We need a small autonomous mobile robot that carries goods around hospitals, labs and light factories. The customers run their own fleets with their own fitters and pay for every repair. A fitter must be able to swap the battery in a corridor without tools and get at the insides without a workshop. We'd build about 800 a year. It's a middle-priced product: not a toy, not a showpiece.

It carries 60 kg at up to 1.8 m/s, with the load's centre up to 100 mm off the middle and 100 mm above the load face. That face can be at most 430 mm off the floor. The robot has to turn on the spot in a 900 mm aisle, take 1:12 ramps, and cross door thresholds and lift gaps of 15 mm. I want 15 hours on a charge, a full recharge within 5 hours, and under 80 kg ready to run. It works indoors, IP20, 5 to 40 C, among people, so ISO 3691-4 applies. Existing tops bolt down with M6 screws in two rows 250 mm apart, at 50 mm pitch. They draw up to 4 A at 24 V, and some have their own stop button. The dock exists too: once the robot is parked, within 10 mm, two sprung fingers come up from below, 10 mm wide and 58 mm apart across the robot. They reach 25 to 40 mm above the floor and give 18 A.

We have laser cutting, press brakes, milling, turning, welding and powder coating in house. Nearby suppliers do castings, forgings, extrusions, mouldings, formed plastic sheet, gears, springs, printed parts and circuit boards.

## Design

**What the floor asks of it**

I start with 130 kg: 60 kg of load and about 70 kg of robot. On a 1:12 ramp that needs 130 × 9.81 / 12 = 106 N of push. Pulling away at 1.2 m/s² on the level needs 156 N. A ramp's crest, a threshold and a lift gap all lift some wheels off an even plane, so the driven wheels need travel of their own.

The aisle decides where they go. With the drive axle 150 mm from one end of a 700 mm body, the far end would sweep a circle of about 1,100 mm. At mid-length the 710 mm body sweeps about 712 mm. So I put two driven wheels in the middle, steering by their difference in speed, and four swivel casters at the corners.

Six wheels fixed to one frame would leave the drive hanging over a dip. I therefore spring each driven wheel by itself and let the casters carry the payload. A 1:12 crest lifts the middle by about 9 mm and a threshold by 15 mm, so I give 20 mm of travel each way.

**Keeping the tyres pressed down**

A swinging arm is the obvious suspension. With its pivot 88 mm behind the axle, though, 12 N m of wheel torque would change the tyre's load by 12 / 0.088 = 136 N, out of 200 N. Instead each drive slides upright on a size 20 profile rail, and torque leaves the tyre load alone.

The spring has 3 mm wire, 27 mm mean diameter and ten turns, which gives 4.2 N/mm. Fitted 30 mm short of its free length, it presses with 126 N, and the drive's own weight adds about 75 N. At the ends of travel the tyre load runs from about 117 to 285 N.

At a friction of 0.7 the two tyres pass 280 N. That covers the ramp. It also sets the emergency stop: 280 / 130 = 2.15 m/s², or 0.75 m from full speed.

**Fitting the battery between the drives**

Fifteen hours at a mean 120 W is 1.8 kWh. A 25.6 V, 72 Ah lithium iron phosphate pack gives 1,843 Wh. It is 335 × 166 × 230 mm and weighs 19 kg, so it goes low and central.

Laid on its side it would be 230 mm wide. The bay walls would then leave about 43 mm to each tyre, and a gear case needs 65 mm. Upright, it fits between two 10 mm walls set 170 mm apart. It stands on 8 mm runners on a floor at 48 mm and ends at 286 mm. With the deck at 296 mm and the controller above that, the load face comes to 383 mm.

The motors are the next conflict. With brake and encoder each is 102 mm long and reaches inward almost to the centreline, where the battery is. An in-line gearbox on the axle would hit it. Two spur stages, 22:88 and 17:85, give 20:1 and also carry the motor 119 mm forward, past the battery's end. The two motor tails then face each other 4 mm apart.

At 1.8 m/s a 200 mm wheel turns at 172 rpm and the motor at 3,440 rpm, against its limit of 3,600. Rated torque is 0.64 × 20 less losses, about 12 N m a wheel. The ramp needs 5.3 plus some rolling drag, and the 1.2 m/s² start about 8.

At the 24 N m peak the small pinion sees 450 N, or about 690 MPa of contact pressure. I don't trust soft steel with that for years, so the gears are case-hardened 16MnCr5. The 42CrMo4 axle runs in a 6002 and a 6004 bearing. Even 600 N on the tyre, 41.5 mm outside the outer bearing, bends its 20 mm journal to only 32 MPa, or about 100 at a sharp notch, against some 400 that the steel bears in rotating bending.

**The frame and the load's way down**

The walls are 6061 plate, 10 mm thick so that M5 screws can go into their edges. Deck and floor then bolt straight on. Two extruded Z bars stand over the walls, and their heads carry the M6 threads for the tops. The payload goes from bar to deck sheet to wall, then through the caster shelf and outriggers to the casters, and never through the skins.

The deck, floor and wheel guards are steel because the skins hang on them by magnets, with pins taking the shear. Sheet parts are lasered and bent, which suits 800 a year. The skins are thermoformed polycarbonate, as injection tools this large would be hard to recover at that volume. The gear cases are milled from 6061. A die casting would still need its bearing seats bored, but it is the first thing to look at if volume grows.

**Seeing people, and touching them**

A safety laser hangs upside down behind the front skin and looks out through a slot between 174 and 223 mm. A second, low laser looks out through a notch in the bumper's foot, and four sonars look back.

The bumper slides 8 mm on one rail, so it trips as lightly at a corner as in the middle. Two springs let it trip at 58 N after 1.5 mm. The 6.5 mm left is enough only from a creep of 0.1 m/s. Above that the safety laser must stop the robot, and the bumper is its back-up.

The sonars aren't safety sensors, so a pressure-sensitive edge runs across the rear door, 47 to 71 mm above the floor. It stands 22 mm proud where the door falls back 10 mm, and so meets a leg 12 mm before the door does. It trips within 5 mm, and from 0.1 m/s the robot stops in about 4 more.

The stop button, the payload's stop loops, scanner, bumper, rear edge and a tilt sensor on the deck go to a bought safety controller. It has 20 safe inputs: with 16 only about one would be left for the edge and the tilt sensor, which take two each. It opens two monitored relays in series, which stop both motor bridges and close the brakes. Motors, brakes, encoders, casters, rails, lasers, computer and battery are bought.

Motor leads are gripped on the drive and again in the deck, with an S of slack between for the suspension. Payload sockets stand under a flush cover in the top.

**Building and mending it**

Floor, walls, bulkhead, caster shelf and outriggers go together on a flat fixture. The drives are built on the bench with their springs captive on a rod, then screwed on. Wheels, wheel guards, bumper, laser slot, deck, controller and top follow, then the battery and the skins.

For a battery swap the fitter pulls off the rear door, unscrews the plug of its edge by hand, pulls two more plugs, undoes four thumb screws, lifts the gate away and slides the pack out by its handle onto a lift trolley. With the robot jacked up, so that the spring's rod drops clear of the deck, a drive comes out sideways once the side skin, wheel guard and wheel are off and its leads are unplugged in the controller, under the top plate, and freed from their gland in the deck. The bumper skin is the exception: besides its magnets it has four screws, under the side skins.

**Check against the brief**

Three misses stay open: square thresholds, and both 15 hours and a 5-hour recharge with a top that draws its full 4 A throughout. The model has no answer to any of them yet, as all wait for the buyer's word.

- 60 kg, 100 mm off centre and 100 mm up: met by calculation, with two limits in the safety controller. In a 1.2 m/s² bend the tipping moment is 59 + 52 = 111 N m, with the robot's own centre taken at 200 mm. The casters hold 880 N × 0.14 m = 123 N m. The margin is thin, so taller loads must sit nearer the middle. The safety controller therefore holds bends to 0.6 m/s², or 59 + 26 = 85 N m. A full emergency stop asks for 59 + 92 = 151 N m. The front casters hold 880 × 0.206 = 181, but the rear ones, swung forward in reverse, hold only 880 × 0.165 = 145, so a robot that reversed at speed would need its load within about 90 mm of the middle. The safety controller therefore caps reversing at 0.1 m/s. A stop then takes 0.05 s, in which the 151 - 145 = 6 N m too many turn the laden robot, at 14 kg m² or more, by under 0.001 rad. Empty, a full stop forward asks for 280 × 0.2 = 56 N m, and the casters hold 287 × 0.206 = 59. The centre's true height is therefore to be worked out, and the stop softened if it is over 200 mm.
- 1.8 m/s: met at 24 V, with the motor at 3,440 rpm; near the end of a charge, at 22 V, to be tested. If the 3,600 rpm falls with the voltage, it is 3,300, or 1.73 m/s, and the motor needs a faster winding.
- Load face under 430 mm: met, 383 mm. The stop button stands 24 mm above it and the antennas 110 mm, all behind the middle. Whether the existing tops clear them isn't shown, so I ask the buyer for their outlines; if one doesn't, button or antennas must move.
- Turning in 900 mm: met, about 712 mm.
- 1:12 ramp: met for climbing. Going down, a stop from full speed takes about 1.2 m, or 1.6 m if the friction is only 0.6, besides what the robot runs before it starts to brake. The whole length is to be tested with full load, and the scanner's field at full speed must cover it on the level too, before the robot comes over a crest. Bends must be slow there too: across the slope, gravity adds 35 N m to the 85, and the casters hold 123. The tilt sensor tells the safety controller of the slope, which then holds the robot to a creep in turns, for 59 + 35 = 94 N m. The sensor has a gyroscope of its own, as gaining speed downhill hides the slope from a plain one.
- 15 mm gaps: met. A 75 mm caster sinks under 1 mm into one.
- 15 mm thresholds: missed for a square edge with full load. The front casters would need about 1.33 × 440 = 585 N and the tyres pass 280 N. Rounded or bevelled edges taken slowly should work; to be tested. Casters big enough, about 200 mm, won't fit, so I ask the buyer: can square thresholds be bevelled?
- 15 hours: not shown. It is 15.4 at 120 W on a new battery, but the 120 W is an estimate. The mean draw is to be tested; above 123 W, or to allow for ageing, the pack must grow. Missed with a top that draws a further 96 W throughout, which cuts it to about 8.5. 15 hours of that takes about 14 kg more battery, or 84 kg in all, so I ask the buyer: how long do tops draw it?
- Recharge in 5 hours: 72 / 18 = 4 hours plus the final taper; to be tested. Missed with a top that draws its 4 A meanwhile: 72 / 14 = 5.1, before the robot's own draw. I ask the buyer: may tops be switched off on the dock?
- Under 80 kg: met. The parts add up to about 70 kg, which is 8 over the 62 kg I put in the specification as my own goal.
- Tops: met, with nine M6 threads a side and two stop loops. Their 4 A comes at the battery's own voltage, 22 to 30 V round the nominal 24, so whether each existing top bears that is to be tested.
- Dock: met, with contact faces 33 mm above the floor and 58 mm apart. Each is 36 mm wide, so a finger 10 mm off still lands 3 mm inside its edge.
- Battery swap without tools: met, though 19 kg is a heavy lift. A lift trolley, not in the model yet, must go with each fleet to take the pack; its table must start level with the runners, at 56 mm.
- Repairs without a workshop: met with hand tools and a jack, down to a whole drive. Its gears and bearings are pressed on, so those are bench work.
- IP20, 5 to 40 C and ISO 3691-4: to be tested, and the standard's risk assessment and performance levels to be worked out. The sonars behind aren't safety sensors, so reversing stays at 0.1 m/s and the edge on the rear door stops the robot on touch; its stopping travel is to be tested too. Its lead adds a plug to the battery swap.
- Middle price: not costed; to be priced before release.

design.py (build123d, millimetres) builds the pieces and their assembly, and ends with product, the parts list, where each made piece names the folder of its shop programs. Its other words: bodies: what moves as one, the first standing still; joins: how the copies of a body hold; joints: a tree, each at 0 in the pose drawn; stops: copies that meet at the end of a range; couples: gears, screws, belts and cables; rolls: how it runs on the floor; springs: their two ends; cables: drawn only; order: each copy with the way it comes from, and how far; show: about six seconds of the product at work; along: threaded on before the wire is fixed; carries: the load of its use; yearly: how many are made in a year; spec: the ratings, loads, sizes and flows of such a product; drives: what moves each axis; tools: tool points with their payload. Part 1 of 4:

FILE: design.py
import functools
import math
from typing import NamedTuple

from build123d import *

# X points forward and Y to the left; the origin is on the floor midway between the drive wheels.
# ---- Skins: thermoformed polycarbonate
TOP, SKIRT, SIDE, SKIN = 383, 45, 236, 3
SLOT_LO, SLOT_HI = 174, 223
LIP_Y, LIP, SEAM = 214, 20, 2  # inner edge of the side skins' lips, width of the end skins' lips, gap between skins
DRAFT, EDGE_R, CREASE_R, LAND = 3, 5, 45, 10  # a lip's draft ends in a flat land
FRONT_SEAM = ((195, SKIRT), (227, 205), (186, TOP))  # (x, z) on the side skins' bowed ends
REAR_SEAM = ((-206, SKIRT), (-235, 192), (-190, TOP))
SEAM_R = 2  # the side skins' and hatches' bowed ends are rounded over
HATCH_Z, HATCH_X, HATCH_LEAN, HATCH_R = 337, -88, 29, 28
SERVICE_X, SERVICE_Y, SERVICE_Z, HATCH_MAGNETS, FINGER_NOTCH = -143, 196, 358, 27, (28, 12)  # the socket behind each hatch, a magnet each side of it, and the grip in its lip
DISC_Z, DISC_D, DISC_Y, DISC_CROWN, DISC_WALL = 201, 184, 250, 2.5, 2.5
BOSS_R, BOSS_Y, WELL_R, WELL_Y, WELL_LEAN = 144, 245, 104, 229, 12  # the raised ring, and the well that the light disc sits in
RAMP = ((97, WELL_Y), (122, LIP_Y))  # where the well's floor falls away into the laser slot
WAIST, BOW = 198, 950  # the ends reach furthest at this height, and are bowed to this radius
TUCK_Y, TUCK_DRAFT = 231, 1.5  # the end skins tuck under the side skins without a step
# End skins: way (1 front, -1 rear), nose, axis of the bow in plan, angle to the crease, corner ahead of the seam, cut edge, half width
FRONT = dict(way=1, nose=347, axis=25, crease=35.5, corner=5, end=176, tuck=TUCK_Y)
BUMPER = dict(way=1, nose=356, axis=10, crease=33, corner=15, end=193, tuck=TUCK_Y - 2)  # room to slide inside the side skins
REAR = dict(way=-1, nose=343, axis=10, crease=29, corner=18, end=182, tuck=TUCK_Y)
BUMPER_LO, BUMPER_HI, LEDGE, BUMPER_LIP, BUMPER_TRAVEL = 39, 172, 30, 8, 8
NOTCH_W, NOTCH_Z, NOTCH_R, NOTCH_LEAN = 246, 75, 16, 14
TUCK_STEP = 6  # the tucked part is this much lower than its skin
DOOR_END, MAGNET_D, MAGNET_T = 204, 16, 4  # the skins hang on bonded ring magnets
REAR_EDGE, REAR_EDGE_Z, REAR_EDGE_Y = ((-12, 12), (-7, 20), (0, 22), (7, 20), (12, 12)), 59, 224  # pressure-sensitive edge on the battery door: section (height, depth), middle height, half width
REAR_EDGE_LEAD, REAR_EDGE_SOCKET = (-322.5, 80), (-280, 112)  # x, y: where its lead enters the door, and its socket under the deck, clear of the battery's way
PEG_D, PEG_L, PEG_HOLE = 4, 6, 6.5  # a pin in each magnet enters a hole in the steel, and takes the shear
DISC_SKIRT, DISC_BOSS_R, DISC_BOSS_D, LIGHT_BOARD_D, LIGHT_LEAD = 8, 66, 6.2, 168, (0, 62, 14)  # boss circle, board, and the hole for its plug (x, y, d)
DISC_BOSSES, WELL_MAGNET = (30, 150, 270), (65, 262)  # two magnets behind the well back the disc (x, z)
ANTENNA, ANTENNA_H = (-186, 155), 110

# ---- Chassis
PLATE, STOUT, STEEL, THIN, PCB = 10, 5, 2.5, 2, 1.6  # stock thicknesses
BAY_Y, FLOOR_Z, DECK_Z, WALL_REAR = 85, 48, 296, -266
WALL_Y, WALL_MID = BAY_Y + PLATE, BAY_Y + PLATE / 2
WALL_FRONT, NOSE_X, NOSE_LO, NOSE_HI, FOOT_X, KNEE_X = 155, 250, 110, 176, 168, 188
MOTOR_NOTCH, LEAD_WINDOW = (87, 150.5, 30, 152), (108, 138, 204, 268)  # x0, x1, z0, z1
WALL_WINDOWS = [MOTOR_NOTCH, LEAD_WINDOW, (-66, -2, 184, 268), (-58, 56, 76, 160), (-240, -112, 190, 268), (-236, -116, 74, 106)]
FLOOR_REAR, EAR_X, EAR_TIP = -302, -256, (-270, 156)
SHELF, SHELF_TONGUE = (192, 300, 146), (154, 16)  # x0, x1, half width; where the tongue under the bumper's rail ends
BATTERY, RUNNER, RUNNER_Y = (335, 166, 230), (366, 30, 8), 65
BULKHEAD_X, BULKHEAD_FLANGE, BATTERY_BUFFER = WALL_REAR + BATTERY[0] + 8.5, (24, 155, 285), (66, 190)  # the gate presses the battery 1.5 into two buffers (y, z)
BUFFER_D, BUFFER_H, BUFFER_STUD = 16, 10, 12
BATTERY_GUIDE, GUIDE_FLARE = (24, 24, 20), 9  # length, width, height
GATE_T, GATE_Z, GATE_WINDOW, HANDLE_Z = 4, (116, 290), (62, 138, 272), 160  # window: half width, bottom, top
BATTERY_PLUG, DATA_PLUG, PLUG_IN, PLUG_OUT = (0, 232, 16, 37), (-32, 200, 16, 16), 16, 30  # y, z, width, height; how far they go in and stand out
SLEEVE_D, SLEEVE_L, SLEEVE_PROUD = 6, 10, 0.2  # the block is faced to less than its sleeves, so that each charging joint is clamped metal on metal
BLOCK, BLOCK_X, CONTACT, CONTACT_Y = (70, 110, SLEEVE_L - SLEEVE_PROUD), -263, (62, 36, 3), 29
LUG, SPRING_WASHER_T, SADDLES_X = (9, 0.8, 13), 1, (-150, 30)  # ring terminal: ring, thickness, reach
DECK_Y, DECK_INSET, TOP_T = 206, 19, 4
BAR_HALF, BAR_Y, BAR_WEB, BAR_FOOT, BAR_HEAD, PAYLOAD_Y, PAYLOAD_PITCH = 215, (78, 107, 140), 5, 5, 9, 125, 50
STRAP_T, STRAP_R, STRAP_W, STRAP_FOOT = 4, 6, 30, 45  # the wheel guard is a strap between the tyre and the side skin
STRAP_FRONT, STRAP_REAR, STRAP_RAMP = (176, 150), (-118, 64), (84, 134)  # x and middle height of each leg; x where it begins and ends its climb
STRAP_MAGNETS = [(150, STRAP_FRONT[1]), (70, STRAP_REAR[1]), (-70, STRAP_REAR[1])]
DECK_WINDOWS = [(-165, -30, -48, 48), (-10, 108, -48, 48)]  # x0, x1, y0, y1; the controller covers them
GROMMET_HOLE, GROMMET_BORE = 28, 22
DECK_GROMMETS = [(166, 0), (-250, 122), (-250, -122)]
GLAND_D, GLAND_BODY, GLAND_THREAD = 32, (40, 18), 10  # a split gland on each side of the front grommet grips a drive's leads
GLAND_LEADS = {"motor": (6.5, (6, 0)), "brake": (4, (0, -6.5)), "encoder": (5, (-6.5, 0)), "light": (4, (0, 6.5))}  # diameter; outward and forward of the gland's middle
LOOP_R, LOOP_LEAN = 36, 49  # the S in each motor's leads, which takes the suspension's stroke
SPEAKER, SPEAKER_W, SPEAKER_HOLE = (-60, -160), 90, 78
SOCKET_D, SOCKET_BACK, SOCKET_H, M12_PLUG = 16, 12, 12, (12, 7, 40)  # plug: thread, its length, and the body's
SOCKET_Y, USER_X, LIGHT_X = 175, (-60, -20, 20, 60), 100  # upright in the deck, behind the side skins: the payload's sockets on the left, and each light disc's
PORT, PORT_EAR, PORT_GAP = (85, 148), (20, 115), 0.5  # the cover in the top over the payload's sockets: half length, inner edge; width and tip of its ears
LEAD_CLIP, WALL_SADDLES = (85, 345), [(-89, 265), (-89, 243)]  # x, z: on each side skin for its light's lead, and on the left wall for the payload's leads
SONAR_X, SONAR_Y, SONAR_Z, SONAR_D, SONAR_ENDS, SONAR_HOLE = -298, 113, (85, 120), 12, (-23, 12), 18  # they look level and straight back

# ---- Profile rails, size 20 (HGR20T rail, HGH20HA block)
RAIL_SECTION, RAIL_PITCH = [(10, 0), (10, 5), (7.5, 7.5), (7.5, 11), (10, 13.5), (10, 15.5), (8, 17.5)], 60
CARRIAGE_L, CARRIAGE_W, CARRIAGE_Z, CARRIAGE_HOLES = 92, 44, (4.6, 30), (50, 32, 6)  # holes: pitch along, across, depth

# ---- Laser slot
SCANNER_X, SCANNER_W, SCANNER_BACK, SCANNER_Z, SCANNER_CAP = 268, 102, 214, (160, 219, 312), 92  # cap, case and top of the inverted scanner, its case
LINER_AT, LINER_L, LINER_DEG, LINER_FLANGE, LINER_RETURN, PLUG_AT, PLUG_D = (213.5, 52.5), 183, 120, 22, 12, (111, 25), 14
POST_AT, POST_D, HOOD_SCREWS = (270, 77), 10, (40, 58)  # the posts under the slot's floor; radius and angle of the scanner's own screws
SLOT_FLOOR_Y, SLOT_FLOOR_INSET, SLOT_TOP = 220, 21, NOSE_HI + THIN
LOW_LASER_X, LOW_LASER_W, LOW_LASER_LEAD, GUARD_HALF, GUARD_Z = 272, 50, (212, 38), 35, 24
GUARD_X, GUARD_NOSE, GUARD_FLANGE = (243, 268, 277), (304, 44), 54  # back, front of the ears and of the sole; its tip (x, z)

# ---- Bumper mechanism
BUMPER_RAIL_X, BUMPER_RAIL_L = 210, 104
POST_BUFFER = (18, 36)  # a polyurethane sleeve on each post ends the travel
FRAME_X, FRAME_Z, FRAME_R, FRAME_INSET = POST_AT[0] + POST_BUFFER[0] / 2 + BUMPER_TRAVEL, NOSE_LO + CARRIAGE_Z[1], 8, 7  # FRAME_X: the face that meets the buffers
FRAME_STEM, FRAME_NECK, FRAME_EAR, FRAME_FLANGE = 26, 38, (14, 58), (46, 111, 113)  # half widths; the ears' length and reach; the flanges' y0, y1 and lower edge
FRAME_ARM = [(279, FRAME_FLANGE[1] + 3), (274, 158), (236, 190), (BUMPER["end"] - 1, 190)]  # inner edge of the arm to each tuck
TUCK_X, TUCK_Z, TUCK_WALL = 204, (120, 98), SKIN + 0.4  # the screws through the bumper's tucks, under the side skins; forming leaves the wall a little thick there
ANCHOR_Y, ANCHOR_Z, PUSH_Z, PUSH_Y, PUSH_HOLE = (44, 112), (111, 150), 122, 104, 7  # PUSH: the line of each spring
# The bumper trips after 1.5, at 58 N. Where the scanner's field is muted the robot creeps at 0.1 m/s, and stops in 4.3 of the 6.5 that are left
SENSOR_Y, SENSOR_D, SENSOR_L, SENSOR_RANGE, BUMPER_TRIP = 56, 12, 40, 8, 1.5
SENSOR_GAP = SENSOR_RANGE + BUMPER_TRIP
BUMPER_SPRING = dict(wire=1.6, outer=12, active_coils=7, free_length=29.5, fitted_length=FRAME_X - NOSE_X - PLATE)

# ---- Casters
CASTER_D, CASTER_W, CASTER_H, TRAIL, CASTER_CROWN = 75, 41, 100, 25, 40
FRONT_CASTER, REAR_CASTER, OUTRIGGER = (231, 120), (-190, 165), (90, 26, 175, 145)  # outrigger: widths and heights of its legs

# ---- Drive unit, whose own z runs outward along the axle from the gear case's inner face
WHEEL_D, TYRE_W, TRACK, CASE_Y = 200, 50, 390, 104
AXLE_Z, WHEEL_MID = WHEEL_D / 2, TRACK / 2 - CASE_Y
FAST, SLOW, BACKLASH = (1, 22, 88), (1.25, 17, 85), 0.08  # module, pinion and wheel of each stage: 20 to 1 in all
LAY_X = SLOW[0] * (SLOW[1] + SLOW[2]) / 2
MOTOR_X = LAY_X + FAST[0] * (FAST[1] + FAST[2]) / 2
CASE_R, CASE_FLAT, CASE_NOSE_R, CASE_T, CASE_FLOOR = 65, 60, 43, 43, 13
CASE_ROOMS = [(0, 112), (LAY_X, 93), (MOTOR_X, 30)]
COVER_T, COVER_BOSS, COVER_TOP, SEAL, SEAL_WALL_D, SEAL_TRACK_L = 13, 56, 65, (25, 35, 7), 30, 12.5
B6001, B6002, B6004 = (12, 17.1, 28, 8), (15, 20.4, 32, 9), (20, 27, 42, 12)  # ISO 15 bearings: bore, inner ring, outside, width
END_PLAY, TIGHT, GEAR_FIT, SLIP, H7, RELIEF = 0.2, 0.02, 0.025, 0.03, 0.012, 1.5
FAST_Z, SLOW_Z, GEAR_HUB = (15, 27), (29, 41), (34, 8)  # faces of the two gear wheels; the pinions are 1 wider each side
LAY_WEB, AXLE_WEB = (26, 16), (34, 20)  # six lightening holes: radius of their circle, diameter
MOTOR_W, MOTOR_FLANGE, MOTOR_PILOT, MOTOR_PCD, MOTOR_L, BRAKE_L, ENCODER_L = 60, 7, 50, 70, 66, 24, 12  # 60 mm servo frame
MOTOR_SHAFT, MOTOR_SHAFT_L, MOTOR_SHOULDER, PILOT_DEPTH, PINION_HUB = 11, 30, 15, 3, 19
LAY_SEAT, GEAR_SEAT, HUB_SEAT, HUB_Z, HUB_L = 14, 19, 20, 68, 22
KEYS = {MOTOR_SHAFT: (4, 18, 2.5, 1.8), LAY_SEAT: (5, 12, 3, 2.3), GEAR_SEAT: (6, 16, 3.5, 2.8), HUB_SEAT: (6, 18, 3.5, 2.8)}  # DIN 6885: width, length, depths
RIM_D, RIM_FLANGE, RIM_BORE, RIM_W, RING_T, TYRE_STRETCH, TYRE_SQUEEZE = 104, 120, 82, 38, 4, 1.5, 2  # the tyre is drawn free; flange and ring squeeze its bead
MOTOR_LEADS = {"motor": (14 - MOTOR_L, 49), "brake": (-MOTOR_L - BRAKE_L / 2, 46), "encoder": (-MOTOR_L - BRAKE_L - ENCODER_L / 2, 38)}  # each gland: its z, and its top over the motor's axis
DOWELS, DOWEL_D, JACKS = [(18, 59), (150, 0)], 4, [(-60.5, 0), (140, 0)]  # two of the cover's screws, run into JACKS, lift it off

# ---- Suspension: each drive slides upright on a rail, so that neither motor nor brake changes the load on its tyre
# Spring and drive press each tyre down with 200 N, and leave the rest of the weight on the casters, which hold the body upright
# At a friction of 0.7 a tyre passes 14 N m, and the laden robot stops from 1.8 m/s in 0.75 m, which the scanner's field covers
WHEEL_RAIL_X, WHEEL_RAIL_L, TRAVEL = -88, 140, 20
TAIL_X, TAIL_HALF, TAIL_Z, TAIL_T = WHEEL_RAIL_X - CARRIAGE_W / 2, 60, WALL_Y + CARRIAGE_Z[1] - CASE_Y, 15  # the gear case's tail is screwed to the rail's block
SPRING_X, SPRING_Y, SPRING_Z = 39, CASE_Y + CASE_T / 2, AXLE_Z + CASE_R
WHEEL_SPRING = dict(wire=3, outer=30, active_coils=10, free_length=106, fitted_length=76)
SEAT_T, SEAT_D, SEAT_BORE, SPIGOT, SEAT_BOSS = 3, 34, 11, (23.5, 6), (16, 3.5)
PERCH_Z, PERCH_T, PERCH_R, PERCH_W, PERCH_LEG, PERCH_Y = SPRING_Z + WHEEL_SPRING["fitted_length"] + SEAT_T, 4, 6, 64, 44, 146
ROD_D, ROD_L, ROD_IN, STOP_D, STOP_BORE, DROOP_L, ROD_WASHER = 8, 150, 14, 22, 7.5, 8, (24, 2)  # the rod's nut winds the spring up, and keeps it captive
BUMP_L, DROOP_Z = WHEEL_SPRING["fitted_length"] - SPIGOT[1] - TRAVEL, PERCH_Z + PERCH_T + TRAVEL

# ---- Controller and operator panel
TRAY_X, TRAY_Y, TRAY_TOP, TRAY_LIP, TRAY_HOLES, STANDOFF = (-180, 134), 73, 354, 16, (332, 44), 8  # holes: height, pitch
DECK_TOP = DECK_Z + STEEL
AMPLIFIER, POWER_BOARD, COMPUTER, BOARD_MARGIN = (114, 66), (90, 134), (72, 100), 4.5
AMPLIFIERS_AT, POWER_AT, COMPUTER_AT = [(69, 35.5), (69, -35.5)], (-40, 0), (-132, 0)
AMPLIFIER_SOCKETS = {"drive": (-51, 12), "link": (-50, -10), "motor": (24, 0), "brake": (24, 22), "encoder": (24, -25)}
POWER_SOCKETS = {"battery": (-36, 0), "charger": (36, -1), "safety": (-37, 30), "panel": (-38, -21), "computer": (-38, -44), "battery data": (-22, 59), "payload": (20, 44),
                 "left drive": (36, 47.5), "right drive": (36, -23.5), "left link": (36, 25.5), "right link": (36, -45.5), "left light": (24, 60), "right light": (24, -60)}
SAFETY, SAFETY_X, SAFETY_LUG = (110, 100, 22.5), -253, (16, 13, 3)  # the safety controller lies behind the tray
TILT, TILT_X, TILT_Y = (60, 36, 20), -170, 150  # the tilt sensor stands on the deck outside the left load bar, on lugs like the safety controller's
VENTS = (-151, 16, 17)  # in the lid: first x, pitch, count
HEADERS, HEADER_H = [(0, 41, 44, 12), (0, -41, 44, 12), (30, 0, 8, 60), (-30, 0, 8, 60)], 6  # the computer's rows of sockets: x, y, length, width
PANEL, PANEL_X, PANEL_OPENING = (88, 206), -238, (72, 184)
STOP_BUTTON_Y, SCREEN, SCREEN_WINDOW, BUTTONS = 68, (66, 88, 12), (52, 70), [(16, -58), (-16, -58), (16, -80), (-16, -80)]  # the last is the key switch

PITCH = {3: 0.5, 4: 0.7, 5: 0.8, 6: 1, 8: 1.25}
CLINCH_HOLE, STANDOFF_HOLE = 5.4, 4.2  # for self-clinching M4 nuts and M3 standoffs
CLEARANCE = {2.9: 3.4, 3: 3.4, 4: 4.5, 5: 5.5, 6: 6.6, 8: 9}
UP, DOWN, AHEAD, BACK, LEFT, RIGHT = (0, 0, 1), (0, 0, -1), (1, 0, 0), (-1, 0, 0), (0, 1, 0), (0, -1, 0)
SIDES = (1, -1)  # left, right
ON_END = (Align.CENTER, Align.CENTER, Align.MIN)


def tan(degrees):
    return math.tan(math.radians(degrees))


def polar(radius, degrees, about=(0, 0)):
    return (about[0] + radius * math.cos(math.radians(degrees)), about[1] + radius * math.sin(math.radians(degrees)))


def seam_x(way, z):
    """How far the side skin reaches toward that end at height z."""
    arc = Edge.make_three_point_arc(*(FRONT_SEAM if way > 0 else REAR_SEAM))
    return way * arc.arc_center.X + math.sqrt(arc.radius**2 - (z - arc.arc_center.Y) ** 2)


def bow_radius(end, z):
    return end["nose"] - end["axis"] - BOW + math.sqrt(BOW**2 - (z - WAIST) ** 2)


# ---------------------------------------------------------------- Where things sit
class Screws(NamedTuple):
    """A set of like screws; grip: from under the head to where the tapped piece begins."""
    standard: str
    size: float
    length: float
    grip: float
    places: list

    @property
    def depth(self):
        return math.ceil(self.length - self.grip + 2 * PITCH[self.size])

    def first(self, count):
        return self._replace(places=self.places[:count])

    def at(self, frames):
        return self._replace(places=[frame * place for frame in frames for place in self.places])

    def within(self, frame):
        return self.at([frame.inverse()])


def facing(way, points):
    return [Location(Plane(point, z_dir=way)) for point in points]


def both(way, points):
    """Places on the left, then their mirror images."""
    return [place for s in SIDES for place in facing((way[0], s * way[1], way[2]), [(x, s * y, z) for x, y, z in points])]


def corners(size, margin):
    return [(a * (size[0] / 2 - margin), b * (size[1] / 2 - margin)) for a in SIDES for b in SIDES]


def end_seat(end, degrees, z):
    """Where a magnet meets the inside of an end skin; its z points outward."""
    radius, lean = bow_radius(end, z) - SKIN - 0.1, math.asin((z - WAIST) / BOW)
    x, y = polar(1, degrees)
    return Plane((end["way"] * (end["axis"] + radius * x), radius * y, z), (-end["way"] * y, x, 0), (end["way"] * x * math.cos(lean), y * math.cos(lean), math.sin(lean)))


def side_seat(side, x, z, face=SIDE):
    return Plane((x, side * (face - SKIN), z), (1, 0, 0), (0, side, 0))


def tuck_seat(side, z):
    """Where the bumper's frame meets the inside of a tuck."""
    y = BUMPER["tuck"] - SKIN + (seam_x(1, z) + BUMPER["corner"] - SKIN / 2 - TUCK_X) * tan(TUCK_DRAFT)
    return Plane((TUCK_X, side * y, z), z_dir=(tan(TUCK_DRAFT), side, 0))


FRONT_SEATS = [end_seat(FRONT, s * degrees, z) for s in SIDES for degrees, z in ((18, 260), (28, 358))]
BUMPER_SEATS = [end_seat(BUMPER, degrees, z) for degrees, z in ((28.5, 60), (0, 112), (-28.5, 60))]
TUCK_SEATS = [tuck_seat(s, TUCK_Z[-1]) for s in SIDES]
REAR_SEATS = [end_seat(REAR, s * 14, 358) for s in SIDES]
DOOR_SEATS = [end_seat(REAR, s * 26, z) for z in (260, 100) for s in SIDES]  # the door has no latch: a gate behind it holds the battery
EDGE_SEATS, SHARED_SEATS, OUTRIGGER_SEATS = ([side_seat(s, x, z) for s in SIDES] for x, z in ((140, 320), (SERVICE_X - HATCH_MAGNETS, 320), (REAR_CASTER[0], 130)))
WELL_SEATS = [[side_seat(s, a * WELL_MAGNET[0], WELL_MAGNET[1], WELL_Y) for a in SIDES] for s in SIDES]
STRAP_SEATS = [[side_seat(s, x, z) for x, z in STRAP_MAGNETS] for s in SIDES]
SIDE_SEATS = [[EDGE_SEATS[k], SHARED_SEATS[k], *WELL_SEATS[k], OUTRIGGER_SEATS[k], *STRAP_SEATS[k]] for k in (0, 1)]
HATCH_SEATS = [side_seat(s, SERVICE_X + a * HATCH_MAGNETS, SERVICE_Z) for s in SIDES for a in SIDES]
DECK_SEATS = FRONT_SEATS + REAR_SEATS + DOOR_SEATS[:2] + EDGE_SEATS + WELL_SEATS[0] + WELL_SEATS[1]
SONARS = both(BACK, [(SONAR_X, SONAR_Y, z) for z in SONAR_Z])
SERVICE_SOCKETS = both(LEFT, [(SERVICE_X, SERVICE_Y, SERVICE_Z)])
USER_SOCKETS, LIGHT_SOCKETS = facing(UP, [(x, SOCKET_Y, DECK_TOP) for x in USER_X]), both(UP, [(LIGHT_X, SOCKET_Y, DECK_TOP)])
EDGE_SOCKET = facing(DOWN, [(*REAR_EDGE_SOCKET, DECK_Z)])[0]
GLANDS = [Pos(DECK_GROMMETS[0][0], s * TRAY_HOLES[1], DECK_Z) * Rot(0, 0, 90 - 90 * s) for s in SIDES]
LEAD_CLIPS = [Location(Plane(side_seat(s, *LEAD_CLIP).origin, AHEAD, (0, -s, 0))) for s in SIDES]
SADDLES = [Pos(x, 0, FLOOR_Z) for x in SADDLES_X] + [Location(Plane((x, WALL_Y, z), AHEAD, LEFT)) for x, z in WALL_SADDLES]
DISCS = [Location(Plane((0, s * WELL_Y, DISC_Z), (-s, 0, 0), (0, s, 0))) for s in SIDES]
DRIVES = [Location(Plane((0, s * CASE_Y, AXLE_Z), (1, 0, 0), (0, s, 0))) for s in SIDES]
LAYSHAFTS = [drive * Pos(LAY_X, 0, 0) for drive in DRIVES]
ROTORS = [drive * Pos(MOTOR_X, 0, 0) * Rot(0, 0, 180 / FAST[1]) for drive in DRIVES]  # the teeth mesh half a pitch apart
MOTORS = [drive * Pos(MOTOR_X, 0, 0) * Rot(0, 0, 90 + 90 * s) for s, drive in zip(SIDES, DRIVES)]
CASTERS = [Pos(x, s * y, 0) for x, y in (FRONT_CASTER, REAR_CASTER) for s in SIDES]
LINERS = [Location(Plane((LINER_AT[0], s * LINER_AT[1], (SLOT_TOP + DECK_Z) / 2), (*polar(1, s * LINER_DEG), 0), (0, 0, s))) for s in SIDES]
OUTRIGGERS = [Pos(REAR_CASTER[0], 0, 0) * Rot(0, 0, 90 - 90 * s) for s in SIDES]
BARS = [Pos(0, 0, DECK_TOP) * Rot(0, 0, 90 - 90 * s) for s in SIDES]
WHEEL_RAILS = [Location(Plane((WHEEL_RAIL_X, s * WALL_Y, AXLE_Z + CARRIAGE_HOLES[0] / 2), UP, (0, s, 0))) for s in SIDES]
STRUTS = [Pos(SPRING_X, s * SPRING_Y, 0) * Rot(0, 0, 90 - 90 * s) for s in SIDES]
BUMPER_RAIL = Pos(BUMPER_RAIL_X, 0, NOSE_LO)
BUMPER_CARRIAGE = BUMPER_RAIL * Pos(BUMPER_TRAVEL / 2, 0, 0)
ANCHORS = [Pos(NOSE_X + PLATE / 2, 0, 0) * Rot(0, 0, 90 - 90 * s) for s in SIDES]
POSTS = both(UP, [(*POST_AT, NOSE_LO)])
SENSORS, PUSHERS = (both(AHEAD, [(NOSE_X + PLATE, y, PUSH_Z)]) for y in (SENSOR_Y, PUSH_Y))
SENSOR_FACES = both(AHEAD, [(FRAME_X - SENSOR_GAP, SENSOR_Y, PUSH_Z)])
BATTERY_BUFFERS = both(BACK, [(BULKHEAD_X, *BATTERY_BUFFER)])
BATTERY_GUIDES = [Pos(WALL_REAR, s * BAY_Y, FLOOR_Z + BATTERY_GUIDE[2] / 2) * Rot(90 - 90 * s, 0, 0) for s in SIDES]
RUNNERS = [Pos(FLOOR_REAR + 1 + RUNNER[0] / 2, s * RUNNER_Y, FLOOR_Z) for s in SIDES]
BLOCK_AT = Pos(BLOCK_X, 0, FLOOR_Z - STEEL - BLOCK[2])
CONTACTS = [BLOCK_AT * Pos(0, s * CONTACT_Y, -CONTACT[2]) for s in SIDES]
BOARD_Z = DECK_TOP + STANDOFF
BOARD_POSTS = [(x + a, y + b) for (x, y), size in (*((at, AMPLIFIER) for at in AMPLIFIERS_AT), (POWER_AT, POWER_BOARD), (COMPUTER_AT, COMPUTER)) for a, b in corners(size, BOARD_MARGIN)]
TRAY_GROMMETS = facing(AHEAD, [(x, k * TRAY_HOLES[1], TRAY_HOLES[0]) for x in (TRAY_X[1] - THIN / 2, TRAY_X[0] + THIN / 2) for k in (1, 0, -1)])
PANEL_AT = Pos(PANEL_X, 0, TOP + THIN)
SAFETY_AT = Pos(SAFETY_X, 0, DECK_TOP)
TILT_AT = Pos(TILT_X, TILT_Y, DECK_TOP)
RING_Z = WHEEL_MID + RIM_W / 2

FLOOR_SCREWS = Screws("ISO7380", 5, 12, STEEL, both(DOWN, [(x, WALL_MID, FLOOR_Z - STEEL) for x in (-246, -175, -66, 68, 159)]))
RUNNER_SCREWS = Screws("ISO10642", 4, 12, RUNNER[2] - 0.5, facing(UP, [(x, 0, RUNNER[2] - 0.5) for x in (-150, 0, 150)]))
GUIDE_SCREWS = Screws("ISO7380", 4, 25, BATTERY_GUIDE[2], both(UP, [(WALL_REAR - 10, BAY_Y + 15, FLOOR_Z + BATTERY_GUIDE[2])]))
BLOCK_SCREWS = Screws("ISO10642", 4, 16, BLOCK[2], facing(DOWN, [(x, 0, 0) for x in (-14, 22)]))
CONTACT_SCREWS = Screws("ISO10642", 4, 20, CONTACT[2] + SLEEVE_L, facing(DOWN, [(x, 0, 0) for x in (-20, 20)]))
BULKHEAD_SCREWS = Screws("ISO7380", 4, 16, PLATE, both(LEFT, [(BULKHEAD_X + 15, WALL_Y, z) for z in (175, 265)]))
WHEEL_RAIL_SCREWS = Screws("ISO10642", 6, 16, PLATE, facing(DOWN, [(k * RAIL_PITCH, 0, -PLATE) for k in (-1, 0, 1)]))
BUMPER_RAIL_SCREWS = WHEEL_RAIL_SCREWS._replace(places=facing(DOWN, [(a * RAIL_PITCH / 2, 0, -PLATE) for a in SIDES]))
CARRIAGE_SPOTS = corners(CARRIAGE_HOLES, 0)
TAIL_SCREWS = Screws("ISO4762", 5, 20, TAIL_T, facing(UP, [(x, y, CARRIAGE_Z[1] + TAIL_T) for x, y in CARRIAGE_SPOTS])).at(WHEEL_RAILS)
FRAME_SCREWS = Screws("ISO4762", 5, 10, STOUT, facing(UP, [(x, y, CARRIAGE_Z[1] + STOUT) for x, y in CARRIAGE_SPOTS])).at([BUMPER_CARRIAGE])
SHELF_SCREWS = Screws("ISO10642", 5, 20, PLATE, both(DOWN, [(x, WALL_MID, CASTER_H) for x in (202, 224)]))
LOW_LASER_SCREWS = Screws("ISO7380", 4, 16, PLATE, both(UP, [(LOW_LASER_X, 18, NOSE_LO)]))
GUARD_SCREWS = Screws("ISO7380", 4, 10, THIN, both(DOWN, [(x, GUARD_FLANGE - 7, CASTER_H - THIN) for x in (GUARD_X[0] + 6, GUARD_X[1] - 6)]))
OUTRIGGER_SCREWS = Screws("ISO4762", 6, 14, STOUT, both(LEFT, [(REAR_CASTER[0] + x, WALL_Y + STOUT, z) for x in (-30, 30) for z in (130, 162)]))
PERCH_SCREWS = Screws("ISO4762", 6, 12, PERCH_T, both(LEFT, [(SPRING_X + a * (PERCH_W / 2 - 9), WALL_Y + PERCH_T, PERCH_Z - PERCH_LEG + 14) for a in SIDES]))
RODS = Screws("DIN976", ROD_D, ROD_L, ROD_L - ROD_IN, both(UP, [(SPRING_X, SPRING_Y, SPRING_Z + ROD_L - ROD_IN)]))
STRAP_SCREWS = Screws("ISO7380", 5, 12, STRAP_T, both(LEFT, [(x + way * reach, WALL_Y + STRAP_T, z) for way, (x, z) in zip(SIDES, (STRAP_FRONT, STRAP_REAR)) for reach in (20, 37)]))
ANCHOR_SCREWS = Screws("ISO4762", 5, 20, PLATE, both(AHEAD, [(NOSE_X + PLATE, WALL_MID, z) for z in (ANCHOR_Z[0] + 9, ANCHOR_Z[1] - 9)]))
PUSH_SCREWS = Screws("ISO4017", 6, 35, 0, both(AHEAD, [(FRAME_X + STOUT, PUSH_Y, PUSH_Z)]))  # threaded to the head; each carries a spring, and runs clear in its anchor
TUCK_SCREWS = Screws("ISO7380", 3, 8, TUCK_WALL, [tuck_seat(s, z).offset(TUCK_WALL).location for s in SIDES for z in TUCK_Z])
POST_SCREWS = SHELF_SCREWS._replace(places=both(DOWN, [(*POST_AT, CASTER_H)]))
SLOT_SCREWS = Screws("ISO7380", 4, 10, THIN, both(UP, [(212, WALL_MID, SLOT_TOP), (244, WALL_MID, SLOT_TOP), (*POST_AT, SLOT_TOP)]))
LINER_HOLES, BRACKET_HOLES = [(u, 13) for u in (24, 160)], [(SCANNER_BACK - 13, y) for y in (28, -28)]
FLANGE_HOLES = [tuple((liner * Pos(u, v, 0)).position)[:2] for liner in LINERS for u, v in LINER_HOLES] + BRACKET_HOLES
FOOT_SCREWS = Screws("ISO7380", 4, 8, THIN, facing(DOWN, [(x, y, NOSE_HI) for x, y in FLANGE_HOLES]))
HEAD_SCREWS = Screws("ISO7380", 4, 8, STEEL, facing(UP, [(x, y, DECK_TOP) for x, y in FLANGE_HOLES]))
SCANNER_SCREWS = Screws("ISO7380", 5, 12, THIN, both(BACK, [(SCANNER_BACK - THIN, 36, z) for z in (235, 275)]))
BAR_SCREWS = Screws("ISO4762", 5, 20, BAR_FOOT + STEEL, both(UP, [(x, WALL_MID, DECK_TOP + BAR_FOOT) for x in (-141, -47, 47, 141)]))
DECK_SCREWS = Screws("ISO7380", 5, 12, STEEL, both(UP, [(-246, WALL_MID, DECK_TOP)]))
SPEAKER_SCREWS = Screws("ISO7380", 4, 8, 3, facing(UP, [(SPEAKER[0] + x, SPEAKER[1] + y, DECK_TOP + 3) for x, y in corners((SPEAKER_W, SPEAKER_W), 8)]))
SAFETY_SCREWS = Screws("ISO7380", 4, 8, SAFETY_LUG[2], both(UP, [(0, (SAFETY[1] + SAFETY_LUG[1]) / 2, SAFETY_LUG[2])]))
TILT_SCREWS = SAFETY_SCREWS._replace(places=both(UP, [(0, (TILT[1] + SAFETY_LUG[1]) / 2, SAFETY_LUG[2])]))
TRAY_SCREWS = Screws("ISO7380", 4, 8, THIN, both(UP, [(x, 60, DECK_TOP + THIN) for x in (-160, 69)]))
BOARD_SCREWS = Screws("ISO7045", 3, 6, PCB, facing(UP, [(x, y, BOARD_Z + PCB) for x, y in BOARD_POSTS]))
LID_SCREWS = Screws("ISO7380", 4, 8, THIN, both(UP, [(x, 55, TRAY_TOP + THIN) for x in (TRAY_X[0] - 9.5, TRAY_X[1] + 9.5)]))
TOP_SCREWS = Screws("ISO10642", 4, 12, TOP_T, both(UP, [(x, PAYLOAD_Y, TOP) for x in (-175, -25, 25, 175)]))
PORT_SCREWS = TOP_SCREWS._replace(places=facing(UP, [(a * (PORT[0] - PORT_EAR[0] / 2), PAYLOAD_Y, TOP) for a in SIDES]))
PAYLOAD_HOLES = Screws("ISO4762", 6, 12, TOP_T, both(UP, [(k * PAYLOAD_PITCH, PAYLOAD_Y, TOP) for k in range(-4, 5)]))  # M6 on a 50 pitch, for the user's load
PANEL_SCREWS = Screws("ISO7380", 4, 8, THIN, facing(UP, [(x, y, 0) for x, y in corners((PANEL[0] - 30, PANEL[1]), 5.5)])).at([PANEL_AT])
SCREEN_SCREWS = Screws("ISO7045", 3, 6, THIN, facing(UP, [(x, y, 0) for x, y in corners(SCREEN, 4)])).at([PANEL_AT])
GATE_SCREWS = Screws("DIN464", 5, 12, GATE_T, both(BACK, [(WALL_REAR - GATE_T, WALL_MID, z) for z in (130, 262)]))
DISC_SCREWS = Screws("TAPPING", 2.9, 13, SKIN + PCB, facing(DOWN, [(*polar(DISC_BOSS_R, a), -SKIN) for a in DISC_BOSSES]))
COVER_SCREWS = Screws("ISO4762", 4, 20, COVER_T, facing(UP, [(x, s * y, CASE_T + COVER_T) for s in SIDES for x, y in (polar(60.5, 145), polar(60.5, 100), (66, 56), (124, 33))]))
JACK_SCREWS = COVER_SCREWS._replace(grip=0, places=facing(UP, [(x, y, CASE_T + COVER_T) for x, y in JACKS]))
MOTOR_SCREWS = Screws("ISO4762", 5, 16, MOTOR_FLANGE, facing(DOWN, [(*polar(MOTOR_PCD / 2, a, (MOTOR_X, 0)), -MOTOR_FLANGE) for a in (45, 135, 225, 315)]))
RING_SCREWS = Screws("ISO7380", 4, 12, RING_T, facing(UP, [(*polar((RIM_D + RIM_BORE) / 4, a), RING_Z + RING_T) for a in range(30, 390, 60)]))
HUB_WASHER = (28, 3)
HUB_SCREW = Screws("ISO4762", 8, 20, HUB_WASHER[1] + 0.5, facing(UP, [(0, 0, HUB_Z + HUB_L + HUB_WASHER[1])]))


# ---------------------------------------------------------------- Features that many pieces share
def bore(places, d, top, bottom):
    """Round holes from top to bottom, measured along each place's z."""
    with Locations(*[place * Pos(0, 0, min(top, bottom)) for place in places]):
        Cylinder(d / 2, abs(top - bottom), align=ON_END, mode=Mode.SUBTRACT)


def clear(*sets):
    for screws in sets:
        bore(screws.places, CLEARANCE[screws.size], 0.5, -screws.grip - 0.5)
        if screws.standard == "ISO10642":
            head = 1.12 * screws.size
            with Locations(*[place * Pos(0, 0, 0.5 - head) for place in screws.places]):
                Cone(0.5, head + 0.5, head, align=ON_END, mode=Mode.SUBTRACT)


def tap_through(*sets, thickness):
    for screws in sets:
        bore(screws.places, screws.size, 0.5 - screws.grip, -screws.grip - thickness - 0.5)


def clinch_holes(*sets, thickness):
    for screws in sets:
        bore(screws.places, CLINCH_HOLE, 0.5 - screws.grip, -screws.grip - thickness - 0.5)


def behind(screws, thickness):
    """Where nuts stand on the far side of a sheet."""
    return [place * Rot(180, 0, 0) * Pos(0, 0, screws.grip + thickness) for place in screws.places]


def tap_blind(*sets):
    for screws in sets:
        bore(screws.places, screws.size, 0.6 - screws.grip, -screws.grip - screws.depth)
        bore(screws.places, screws.size - PITCH[screws.size], -screws.grip, -screws.grip - screws.depth - 3 * PITCH[screws.size])


def strip(points, t, r=None):
    """The section of a sheet of thickness t, bent to an inside radius r along its middle line."""
    points, r = [Vector(p) for p in points], r or t
    ways = [(b - a).normalized() for a, b in zip(points, points[1:])]
    pairs = list(zip(ways[:1] + ways, ways + ways[-1:]))
    mitres = [Vector(-(a + b).Y, (a + b).X) * (t / 2 / (1 + a.dot(b))) for a, b in pairs]
    with BuildSketch() as section:
        Polygon(*[p - m for p, m in zip(points, mitres)], *[p + m for p, m in zip(points, mitres)][::-1], align=None)
        for p, m, (a, b) in list(zip(points, mitres, pairs))[1:-1]:
            inside = m if a.cross(b).Z > 0 else -m
            for corner, radius in ((p + inside, r), (p - inside, r + t)):
                fillet(section.vertices().sort_by_distance(corner)[0], radius)
    return section.sketch


def bent(plane, points, t, width, r=None, mode=Mode.ADD):
    """A bent strip whose section lies in plane, centred on it."""
    extrude(plane * strip(points, t, r), amount=width / 2, both=True, mode=mode)


def peg_hole(seat, t, frame=Pos()):
    bore([frame.inverse() * seat.location], PEG_HOLE, 0.5 - MAGNET_T, -MAGNET_T - t - 0.5)


def tab(face, level, t, width, past=13, r=None, relief=0):
    """A tab, bent from a level sheet, whose outside lies in the plane face; relief: the slot that frees it on each side."""
    out = Vector(face.z_dir.X, face.z_dir.Y)
    middle, lean = face.origin - face.z_dir * t / 2, -face.z_dir.Z / out.length
    knee, tip = (level - middle.Z) * lean, math.copysign(past, middle.Z - level)
    section = Plane((middle.X, middle.Y, 0), out, out.cross(Vector(UP)))
    if relief:
        with Locations(section.location * Pos(knee - 1.2 * ((r or t) + t / 2) - 1, level)):
            Box(40, 2 * t, width + 2 * relief, align=(Align.MIN, Align.CENTER, Align.CENTER), mode=Mode.SUBTRACT)
    bent(section, [(knee - 28, level), (knee, level), (tip * lean, middle.Z + tip)], t, width, r)


def magnet_tab(seat, level, t, width=30, **bend):
    tab(seat.offset(-MAGNET_T), level, t, width, **bend)
    peg_hole(seat, t)


def window(x0, x1, y0, y1, r, mode=Mode.SUBTRACT):
    with Locations(((x0 + x1) / 2, (y0 + y1) / 2)):
        RectangleRounded(x1 - x0, y1 - y0, r, mode=mode)


def mirrored(points):
    """An outline from its half on the +y side."""
    return [*points, *[(x, -y) for x, y in points[::-1]]]


def flat_plan(end, z, inset):
    return plan(end, z, inset, 260, 8).moved(Pos(0, 0, -z))


def turned(profile, mode=Mode.ADD):
    """Revolves (diameter, z) points about z."""
    with BuildSketch(Plane.XZ) as section:
        Polygon(*[(d / 2, z) for d, z in profile], align=None)
    revolve(section.sketch, Axis.Z, mode=mode)


def stepped(steps, lead=0.5):
    """A shaft's profile from (diameter, z0, z1) steps; every outer corner has a lead-in."""
    profile = []
    for k, (d, z0, z1) in enumerate(steps):
        before, after = steps[k - 1][0] if k else 0, steps[k + 1][0] if k + 1 < len(steps) else 0
        profile += [(d - 2 * lead, z0), (d, z0 + lead)] if d > before + 2 * lead else [(d, z0)]
        profile += [(d, z1 - lead), (d - 2 * lead, z1)] if d > after + 2 * lead else [(d, z1)]
    return profile


def on_axis(profile):
    return [(0, profile[0][1]), *profile, (0, profile[-1][1])]


def mouthed(d, z0, z1, lead=0.5):
    """A bore's profile from z1 back to z0, with a lead-in at both mouths."""
    return [(d + 2 * lead, z1), (d, z1 - lead), (d, z0 + lead), (d + 2 * lead, z0)]


# ---------------------------------------------------------------- Skins
def plan(end, z, inset=0, back=30, corner_r=EDGE_R):
    """An end skin's outline at height z: a bow, a facet each side of it, and the two straight tucks."""
    way, radius = end["way"], bow_radius(end, z)
    crease, corner = Vector(polar(radius, end["crease"], (end["axis"], 0))), Vector(seam_x(way, z) + end["corner"], end["tuck"])
    along = (corner - crease).normalized()
    start = crease + Vector(-along.Y, along.X) * inset
    reach = (start - Vector(end["axis"], 0)).dot(along)
    crease = start - along * (math.sqrt(reach**2 - (start - Vector(end["axis"], 0)).length ** 2 + (radius - inset) ** 2) + reach)
    corner = start + along * ((end["tuck"] - inset - start.Y) / along.Y)
    tail = Vector(end["end"] - back, corner.Y + (corner.X - end["end"] + back) * tan(TUCK_DRAFT))
    left = [(way * p.X, p.Y) for p in (crease, corner, tail)]
    right = [(x, -y) for x, y in left]
    with BuildSketch(Plane.XY.offset(z)) as outline:
        with BuildLine():
            ThreePointArc(right[0], (way * (end["axis"] + radius - inset), 0), left[0])
            Polyline(*left, *right[::-1])
        make_face()
        for spot, round_r in ((crease, CREASE_R - inset), (corner, corner_r)):
            fillet(outline.vertices().filter_by(lambda v: abs(v.X - way * spot.X) < 0.01), round_r)
    return outline.sketch


def end_form(end, z0, z1, wall, lips, notch=False):
    """The outer (wall 0) or inner face of an end skin as a solid; lips: how far bottom and top turn inward."""
    way, over = end["way"], 12
    with BuildPart() as form:
        loft([plan(end, z0 - over + (z1 - z0 + 2 * over) * k / 4, wall, 30 + wall, EDGE_R + 2 - wall) for k in range(5)])
        for z, up, width in ((z0, -1, lips[0]), (z1, 1, lips[1])):
            if width:  # a shallow cone gives the lip its draft
                rim, level = bow_radius(end, z) - max(width - LAND, EDGE_R), z - up * wall
                with BuildSketch(Plane.XZ.shift_origin((way * end["axis"], 0, 0)).rotated((0, 0, 90 + way * 90))):
                    Polygon((60, level + up * (rim - 60) * tan(DRAFT)), (420, level - up * (420 - rim) * tan(DRAFT)), (420, z + up * 40), (60, z + up * 40), align=None)
                revolve(axis=Axis((way * end["axis"], 0, 0), (0, 0, 1)), mode=Mode.SUBTRACT)
        if notch:
            loft([notch_section(x, wall + (x - end["nose"] + LIP) * tan(DRAFT)) for x in (end["end"] + 40, end["nose"] + 10)], ruled=True, mode=Mode.SUBTRACT)
            fillet(form.edges().filter_by(lambda e: e.bounding_box().max.Z < z0 + wall + 2 and e.bounding_box().size.X > 40 and abs(abs(e.center().Y) - NOTCH_W / 2) < 10), EDGE_R + 2 - wall)
        shown = [f for f in form.faces() if f.geom_type == GeomType.BSPLINE and abs(f.normal_at().Z) < 0.5 and f.bounding_box().size.Z > 0.75 * (z1 - z0)]
        rims = [e for f in shown for e in f.edges() if sum(any(e.is_same(k) for k in g.edges()) for g in shown) == 1
                and way * e.center().X > end["end"] - 25 and lips[e.center().Z > (z0 + z1) / 2]]
        if rims:
            fillet(rims, EDGE_R - wall)
    return form.part


def notch_section(x, grow):
    half, deep = NOTCH_W / 2 + grow, 30
    with BuildSketch(Plane.YZ.offset(x)) as section:
        foot, head = half + deep * tan(NOTCH_LEAN), half - (NOTCH_Z + grow - BUMPER_LO) * tan(NOTCH_LEAN)
        Polygon((-foot, BUMPER_LO - deep), (foot, BUMPER_LO - deep), (head, NOTCH_Z + grow), (-head, NOTCH_Z + grow), align=None)
        fillet(section.vertices().group_by(Axis.Y)[-1], NOTCH_R + grow)
    return section.sketch


def lip_cuts(end, z, up, width):
    """What the router takes from a lip: (outline, level) for the opening and for the two tucks, which end short of the lip."""
    way, tuck_x = end["way"], seam_x(end["way"], z) + SEAM + BUMPER_TRAVEL * (end is BUMPER)
    with BuildSketch(Plane.XY.offset(z)) as tucks:
        with Locations((way * (tuck_x - 100), 0)):
            Rectangle(200, 2 * SIDE + 40)
    depth = NOTCH_Z - BUMPER_LO + 8 if end is BUMPER and up < 0 else TUCK_STEP + 1
    return (plan(end, z, width, 60, 8), z - up * depth), (tucks.sketch, z - up * TUCK_STEP)


def end_skin(end, z0, z1, lips, notch=False, cut_edge=None):
    """lips: the widths of the bottom and top lips, 0 for a plain cut edge."""
    way, cut_edge = end["way"], cut_edge or end["end"]
    with BuildPart() as skin:
        add(end_form(end, z0, z1, 0, lips, notch))
        add(end_form(end, z0, z1, SKIN, lips, notch), mode=Mode.SUBTRACT)
        split(bisect_by=Plane((way * cut_edge, 0, 0), z_dir=(way, 0, 0)))
        for z, up, width in ((z0, -1, lips[0]), (z1, 1, lips[1])):
            split(bisect_by=Plane((0, 0, z), z_dir=(0, 0, -up)))
            for outline, level in lip_cuts(end, z, up, width) if width else ():
                extrude(outline.moved(Pos(0, 0, level - z)), amount=80, dir=(0, 0, up), mode=Mode.SUBTRACT)
    return skin.part


FRONT_SKIN = (FRONT, SLOT_HI - 1, TOP, (LIP, LIP))
BUMPER_SKIN = (BUMPER, BUMPER_LO, BUMPER_HI, (BUMPER_LIP, LEDGE))
REAR_SKIN = (REAR, HATCH_Z + SEAM / 2, TOP, (0, LIP))
DOOR_SKIN = (REAR, SKIRT, HATCH_Z - SEAM / 2, (0, 0))


def make_front_skin():
    return end_skin(*FRONT_SKIN)


def make_bumper_skin():
    with BuildPart() as skin:
        add(end_skin(*BUMPER_SKIN, notch=True))
        clear(TUCK_SCREWS)
    return skin.part


def make_rear_skin():
    return end_skin(*REAR_SKIN)


def make_battery_door():
    with BuildPart() as door:
        add(end_skin(*DOOR_SKIN, cut_edge=DOOR_END))
        bore(SONARS, SONAR_HOLE, 2 * SONAR_ENDS[1] + SKIN, 0)
        bore(facing(BACK, [(*REAR_EDGE_LEAD, REAR_EDGE_Z)]), 5, 5, -8)
    return door.part


def make_rear_edge():
    """Stops the robot when it backs into someone; its back follows the battery door."""
    with BuildPart() as edge:
        loft([plan(REAR, REAR_EDGE_Z + z, -deep) for z, deep in REAR_EDGE], ruled=True)
        with Locations((-300, 0, REAR_EDGE_Z)):
            Box(200, 2 * REAR_EDGE_Y, 60, mode=Mode.INTERSECT)
        add(end_form(*DOOR_SKIN[:3], 0, DOOR_SKIN[3]), mode=Mode.SUBTRACT)
    return edge.part


def side_plane(y):
    """Sketches on it read (x, z); it looks toward -Y."""
    return Plane.XZ.offset(-y)


def side_slab(wall, x0, x1, z0):
    with BuildPart() as slab:
        with BuildSketch(Plane.YZ.offset(x0)) as section:
            face, root, top = SIDE - wall, LIP_Y - 14 - wall, TOP - wall
            Polygon((root, z0), (face, z0), (face, top - (face - LIP_Y) * tan(DRAFT)), (root, top + (LIP_Y - root) * tan(DRAFT)), align=None)
            fillet(section.vertices().group_by(Axis.X)[-1].sort_by(Axis.Y)[-1], EDGE_R - wall)
        extrude(amount=x1 - x0)
    return slab.part

@functools.cache
def side_form(wall):
    """The outer (wall 0) or inner face of the left side skin as a solid."""
    axis, floor = Axis((0, 0, DISC_Z), (0, 1, 0)), WELL_Y - wall
    with BuildPart() as slot:
        with BuildSketch(Plane.YZ):
            lo, hi, lean = SLOT_LO - wall, SLOT_HI + wall, 50 * tan(DRAFT)
            Polygon((SIDE - 50, lo + lean), (SIDE + 50, lo - lean), (SIDE + 50, hi + lean), (SIDE - 50, hi - lean), align=None)
        extrude(amount=300)
        with BuildSketch(Plane.XY.offset(SLOT_LO - 20)):
            (x0, y0), (x1, y1) = RAMP
            knee = x0 - wall * tan(math.degrees(math.atan2(y0 - y1, x1 - x0)) / 2)
            Polygon((-1, floor), (knee, floor), (knee + 2.5 * (x1 - x0), floor + 2.5 * (y1 - y0)), (300, floor + 2.5 * (y1 - y0)), (300, SIDE + 30), (-1, SIDE + 30), align=None)
        extrude(amount=100, mode=Mode.INTERSECT)
    with BuildPart() as form:
        add(side_slab(wall, -260 - wall, 250 + wall, SKIRT - 20 - wall))
        with BuildSketch(Plane.XY.offset(DISC_Z)):
            Polygon((0, SIDE - 10), (BOSS_R, SIDE - 10), (BOSS_R, SIDE - wall), (WELL_R, BOSS_Y - wall), (0, BOSS_Y - wall), align=None)
        revolve(axis=axis)
        with BuildSketch(Plane.XY.offset(DISC_Z)):
            rim = WELL_R + 0.5 + wall
            Polygon((0, floor), (rim - (BOSS_Y - WELL_Y + wall) * tan(WELL_LEAN), floor), (rim + 10 * tan(WELL_LEAN), BOSS_Y + 10), (0, BOSS_Y + 10), align=None)
        revolve(axis=axis, mode=Mode.SUBTRACT)
        add(slot.part, mode=Mode.SUBTRACT)
        crest = [e for e in form.edges() if e.bounding_box().min.Y > SIDE - wall - 0.01 and (e.bounding_box().min.Y > SIDE - wall + 4 or
                 e.center().X > 0 and e.bounding_box().size.Z < 1 and abs(e.center().Z - DISC_Z) < 40)]
        mouth = [e for e in form.edges() if e.bounding_box().size.Y > 10 and WELL_R - 15 < e.center().X < WELL_R + 2 and abs(e.center().Z - DISC_Z) < 40]
        fillet(crest + mouth, EDGE_R - 1 - wall)
    return form.part


def side_outline():
    with BuildSketch(side_plane(SIDE + 20)) as outline:
        with BuildLine():
            ends = [[(way * seam_x(way, z), z) for z in (SKIRT, WAIST, TOP + 5)] for way in (1, -1)]
            for points in ends:
                ThreePointArc(*points)
            Line(ends[0][0], ends[1][0])
            Line(ends[0][2], ends[1][2])
        make_face()
    return outline.sketch


def round_over(*seams):
    for seam in seams:
        arc = Edge.make_three_point_arc(*seam)
        x, z, _ = arc.arc_center
        with BuildSketch(Plane.XY.offset(z)) as corner:
            with Locations((x + arc.radius - SEAM_R, SIDE - SEAM_R)):
                Rectangle(2 * SEAM_R, 2 * SEAM_R, align=Align.MIN)
                Circle(SEAM_R, mode=Mode.SUBTRACT)
        axis, middle = Axis((x, 0, z), LEFT), 180 * (seam is REAR_SEAM)
        revolve(corner.sketch.rotate(axis, middle - 40), axis, 80, mode=Mode.SUBTRACT)


def hatch_outline(grow):
    with BuildSketch(side_plane(SIDE + 20)) as outline:
        z0, z1, x = HATCH_Z - grow, TOP + 10, HATCH_X + grow / math.cos(math.radians(HATCH_LEAN))
        Polygon((-280, z0), (x - (TOP - z0) * tan(HATCH_LEAN), z0), (x + (z1 - TOP) * tan(HATCH_LEAN), z1), (-280, z1), align=None)
        fillet(outline.vertices().group_by(Axis.Y)[0].sort_by(Axis.X)[-1], HATCH_R + grow)
    return outline.sketch


@functools.cache
def make_left_skin():
    with BuildPart() as skin:
        add(side_form(0))
        add(side_form(SKIN), mode=Mode.SUBTRACT)
        extrude(side_outline(), amount=SIDE + 20 - LIP_Y, dir=(0, -1, 0), mode=Mode.INTERSECT)
        extrude(hatch_outline(SEAM / 2), amount=60, dir=(0, -1, 0), mode=Mode.SUBTRACT)
        round_over(FRONT_SEAM, REAR_SEAM)
        clear(DISC_SCREWS.at(DISCS[:1]))
        bore([DISCS[0] * Pos(*LIGHT_LEAD[:2])], LIGHT_LEAD[2], 1, -SKIN - 1)
    return skin.part


def make_right_skin():
    with BuildPart() as skin:
        add(make_left_skin().mirror(Plane.XZ))
    return skin.part


@functools.cache
def make_left_hatch():
    with BuildPart() as hatch:
        add(side_slab(0, -260, 0, HATCH_Z - 20))
        add(side_slab(SKIN, -270, 10, HATCH_Z - 30), mode=Mode.SUBTRACT)
        extrude(side_outline(), amount=SIDE + 20 - LIP_Y, dir=(0, -1, 0), mode=Mode.INTERSECT)
        extrude(hatch_outline(-SEAM / 2), amount=60, dir=(0, -1, 0), mode=Mode.INTERSECT)
        round_over(REAR_SEAM)
        with Locations((SERVICE_X, LIP_Y, TOP)):
            Box(FINGER_NOTCH[0], 2 * FINGER_NOTCH[1], 4 * SKIN, mode=Mode.SUBTRACT)
    return hatch.part


def make_right_hatch():
    with BuildPart() as hatch:
        add(make_left_hatch().mirror(Plane.XZ))
    return hatch.part


def make_light_disc():
    """Opal cup; the LEDs behind it light its rim."""
    face = DISC_Y - WELL_Y
    with BuildPart() as disc:
        add(disc_form(0))
        add(disc_form(DISC_WALL), mode=Mode.SUBTRACT)
        with Locations(*[Rot(0, 0, a) * Pos(DISC_BOSS_R, 0, PCB) * Rot(0, 0, 90) for a in DISC_BOSSES]):
            Cone(DISC_BOSS_D / 2 - 0.2, DISC_BOSS_D / 2, face - DISC_WALL - PCB + 0.5, align=ON_END)
            Cone(1.25, 1.1, face - DISC_WALL - PCB - 1.4, align=ON_END, mode=Mode.SUBTRACT)
        fillet(disc.edges().filter_by(lambda e: e.center().Z > DISC_SKIRT and e.length < 4 * DISC_BOSS_D and e.bounding_box().size.Z < 1), 0.7)
    return disc.part
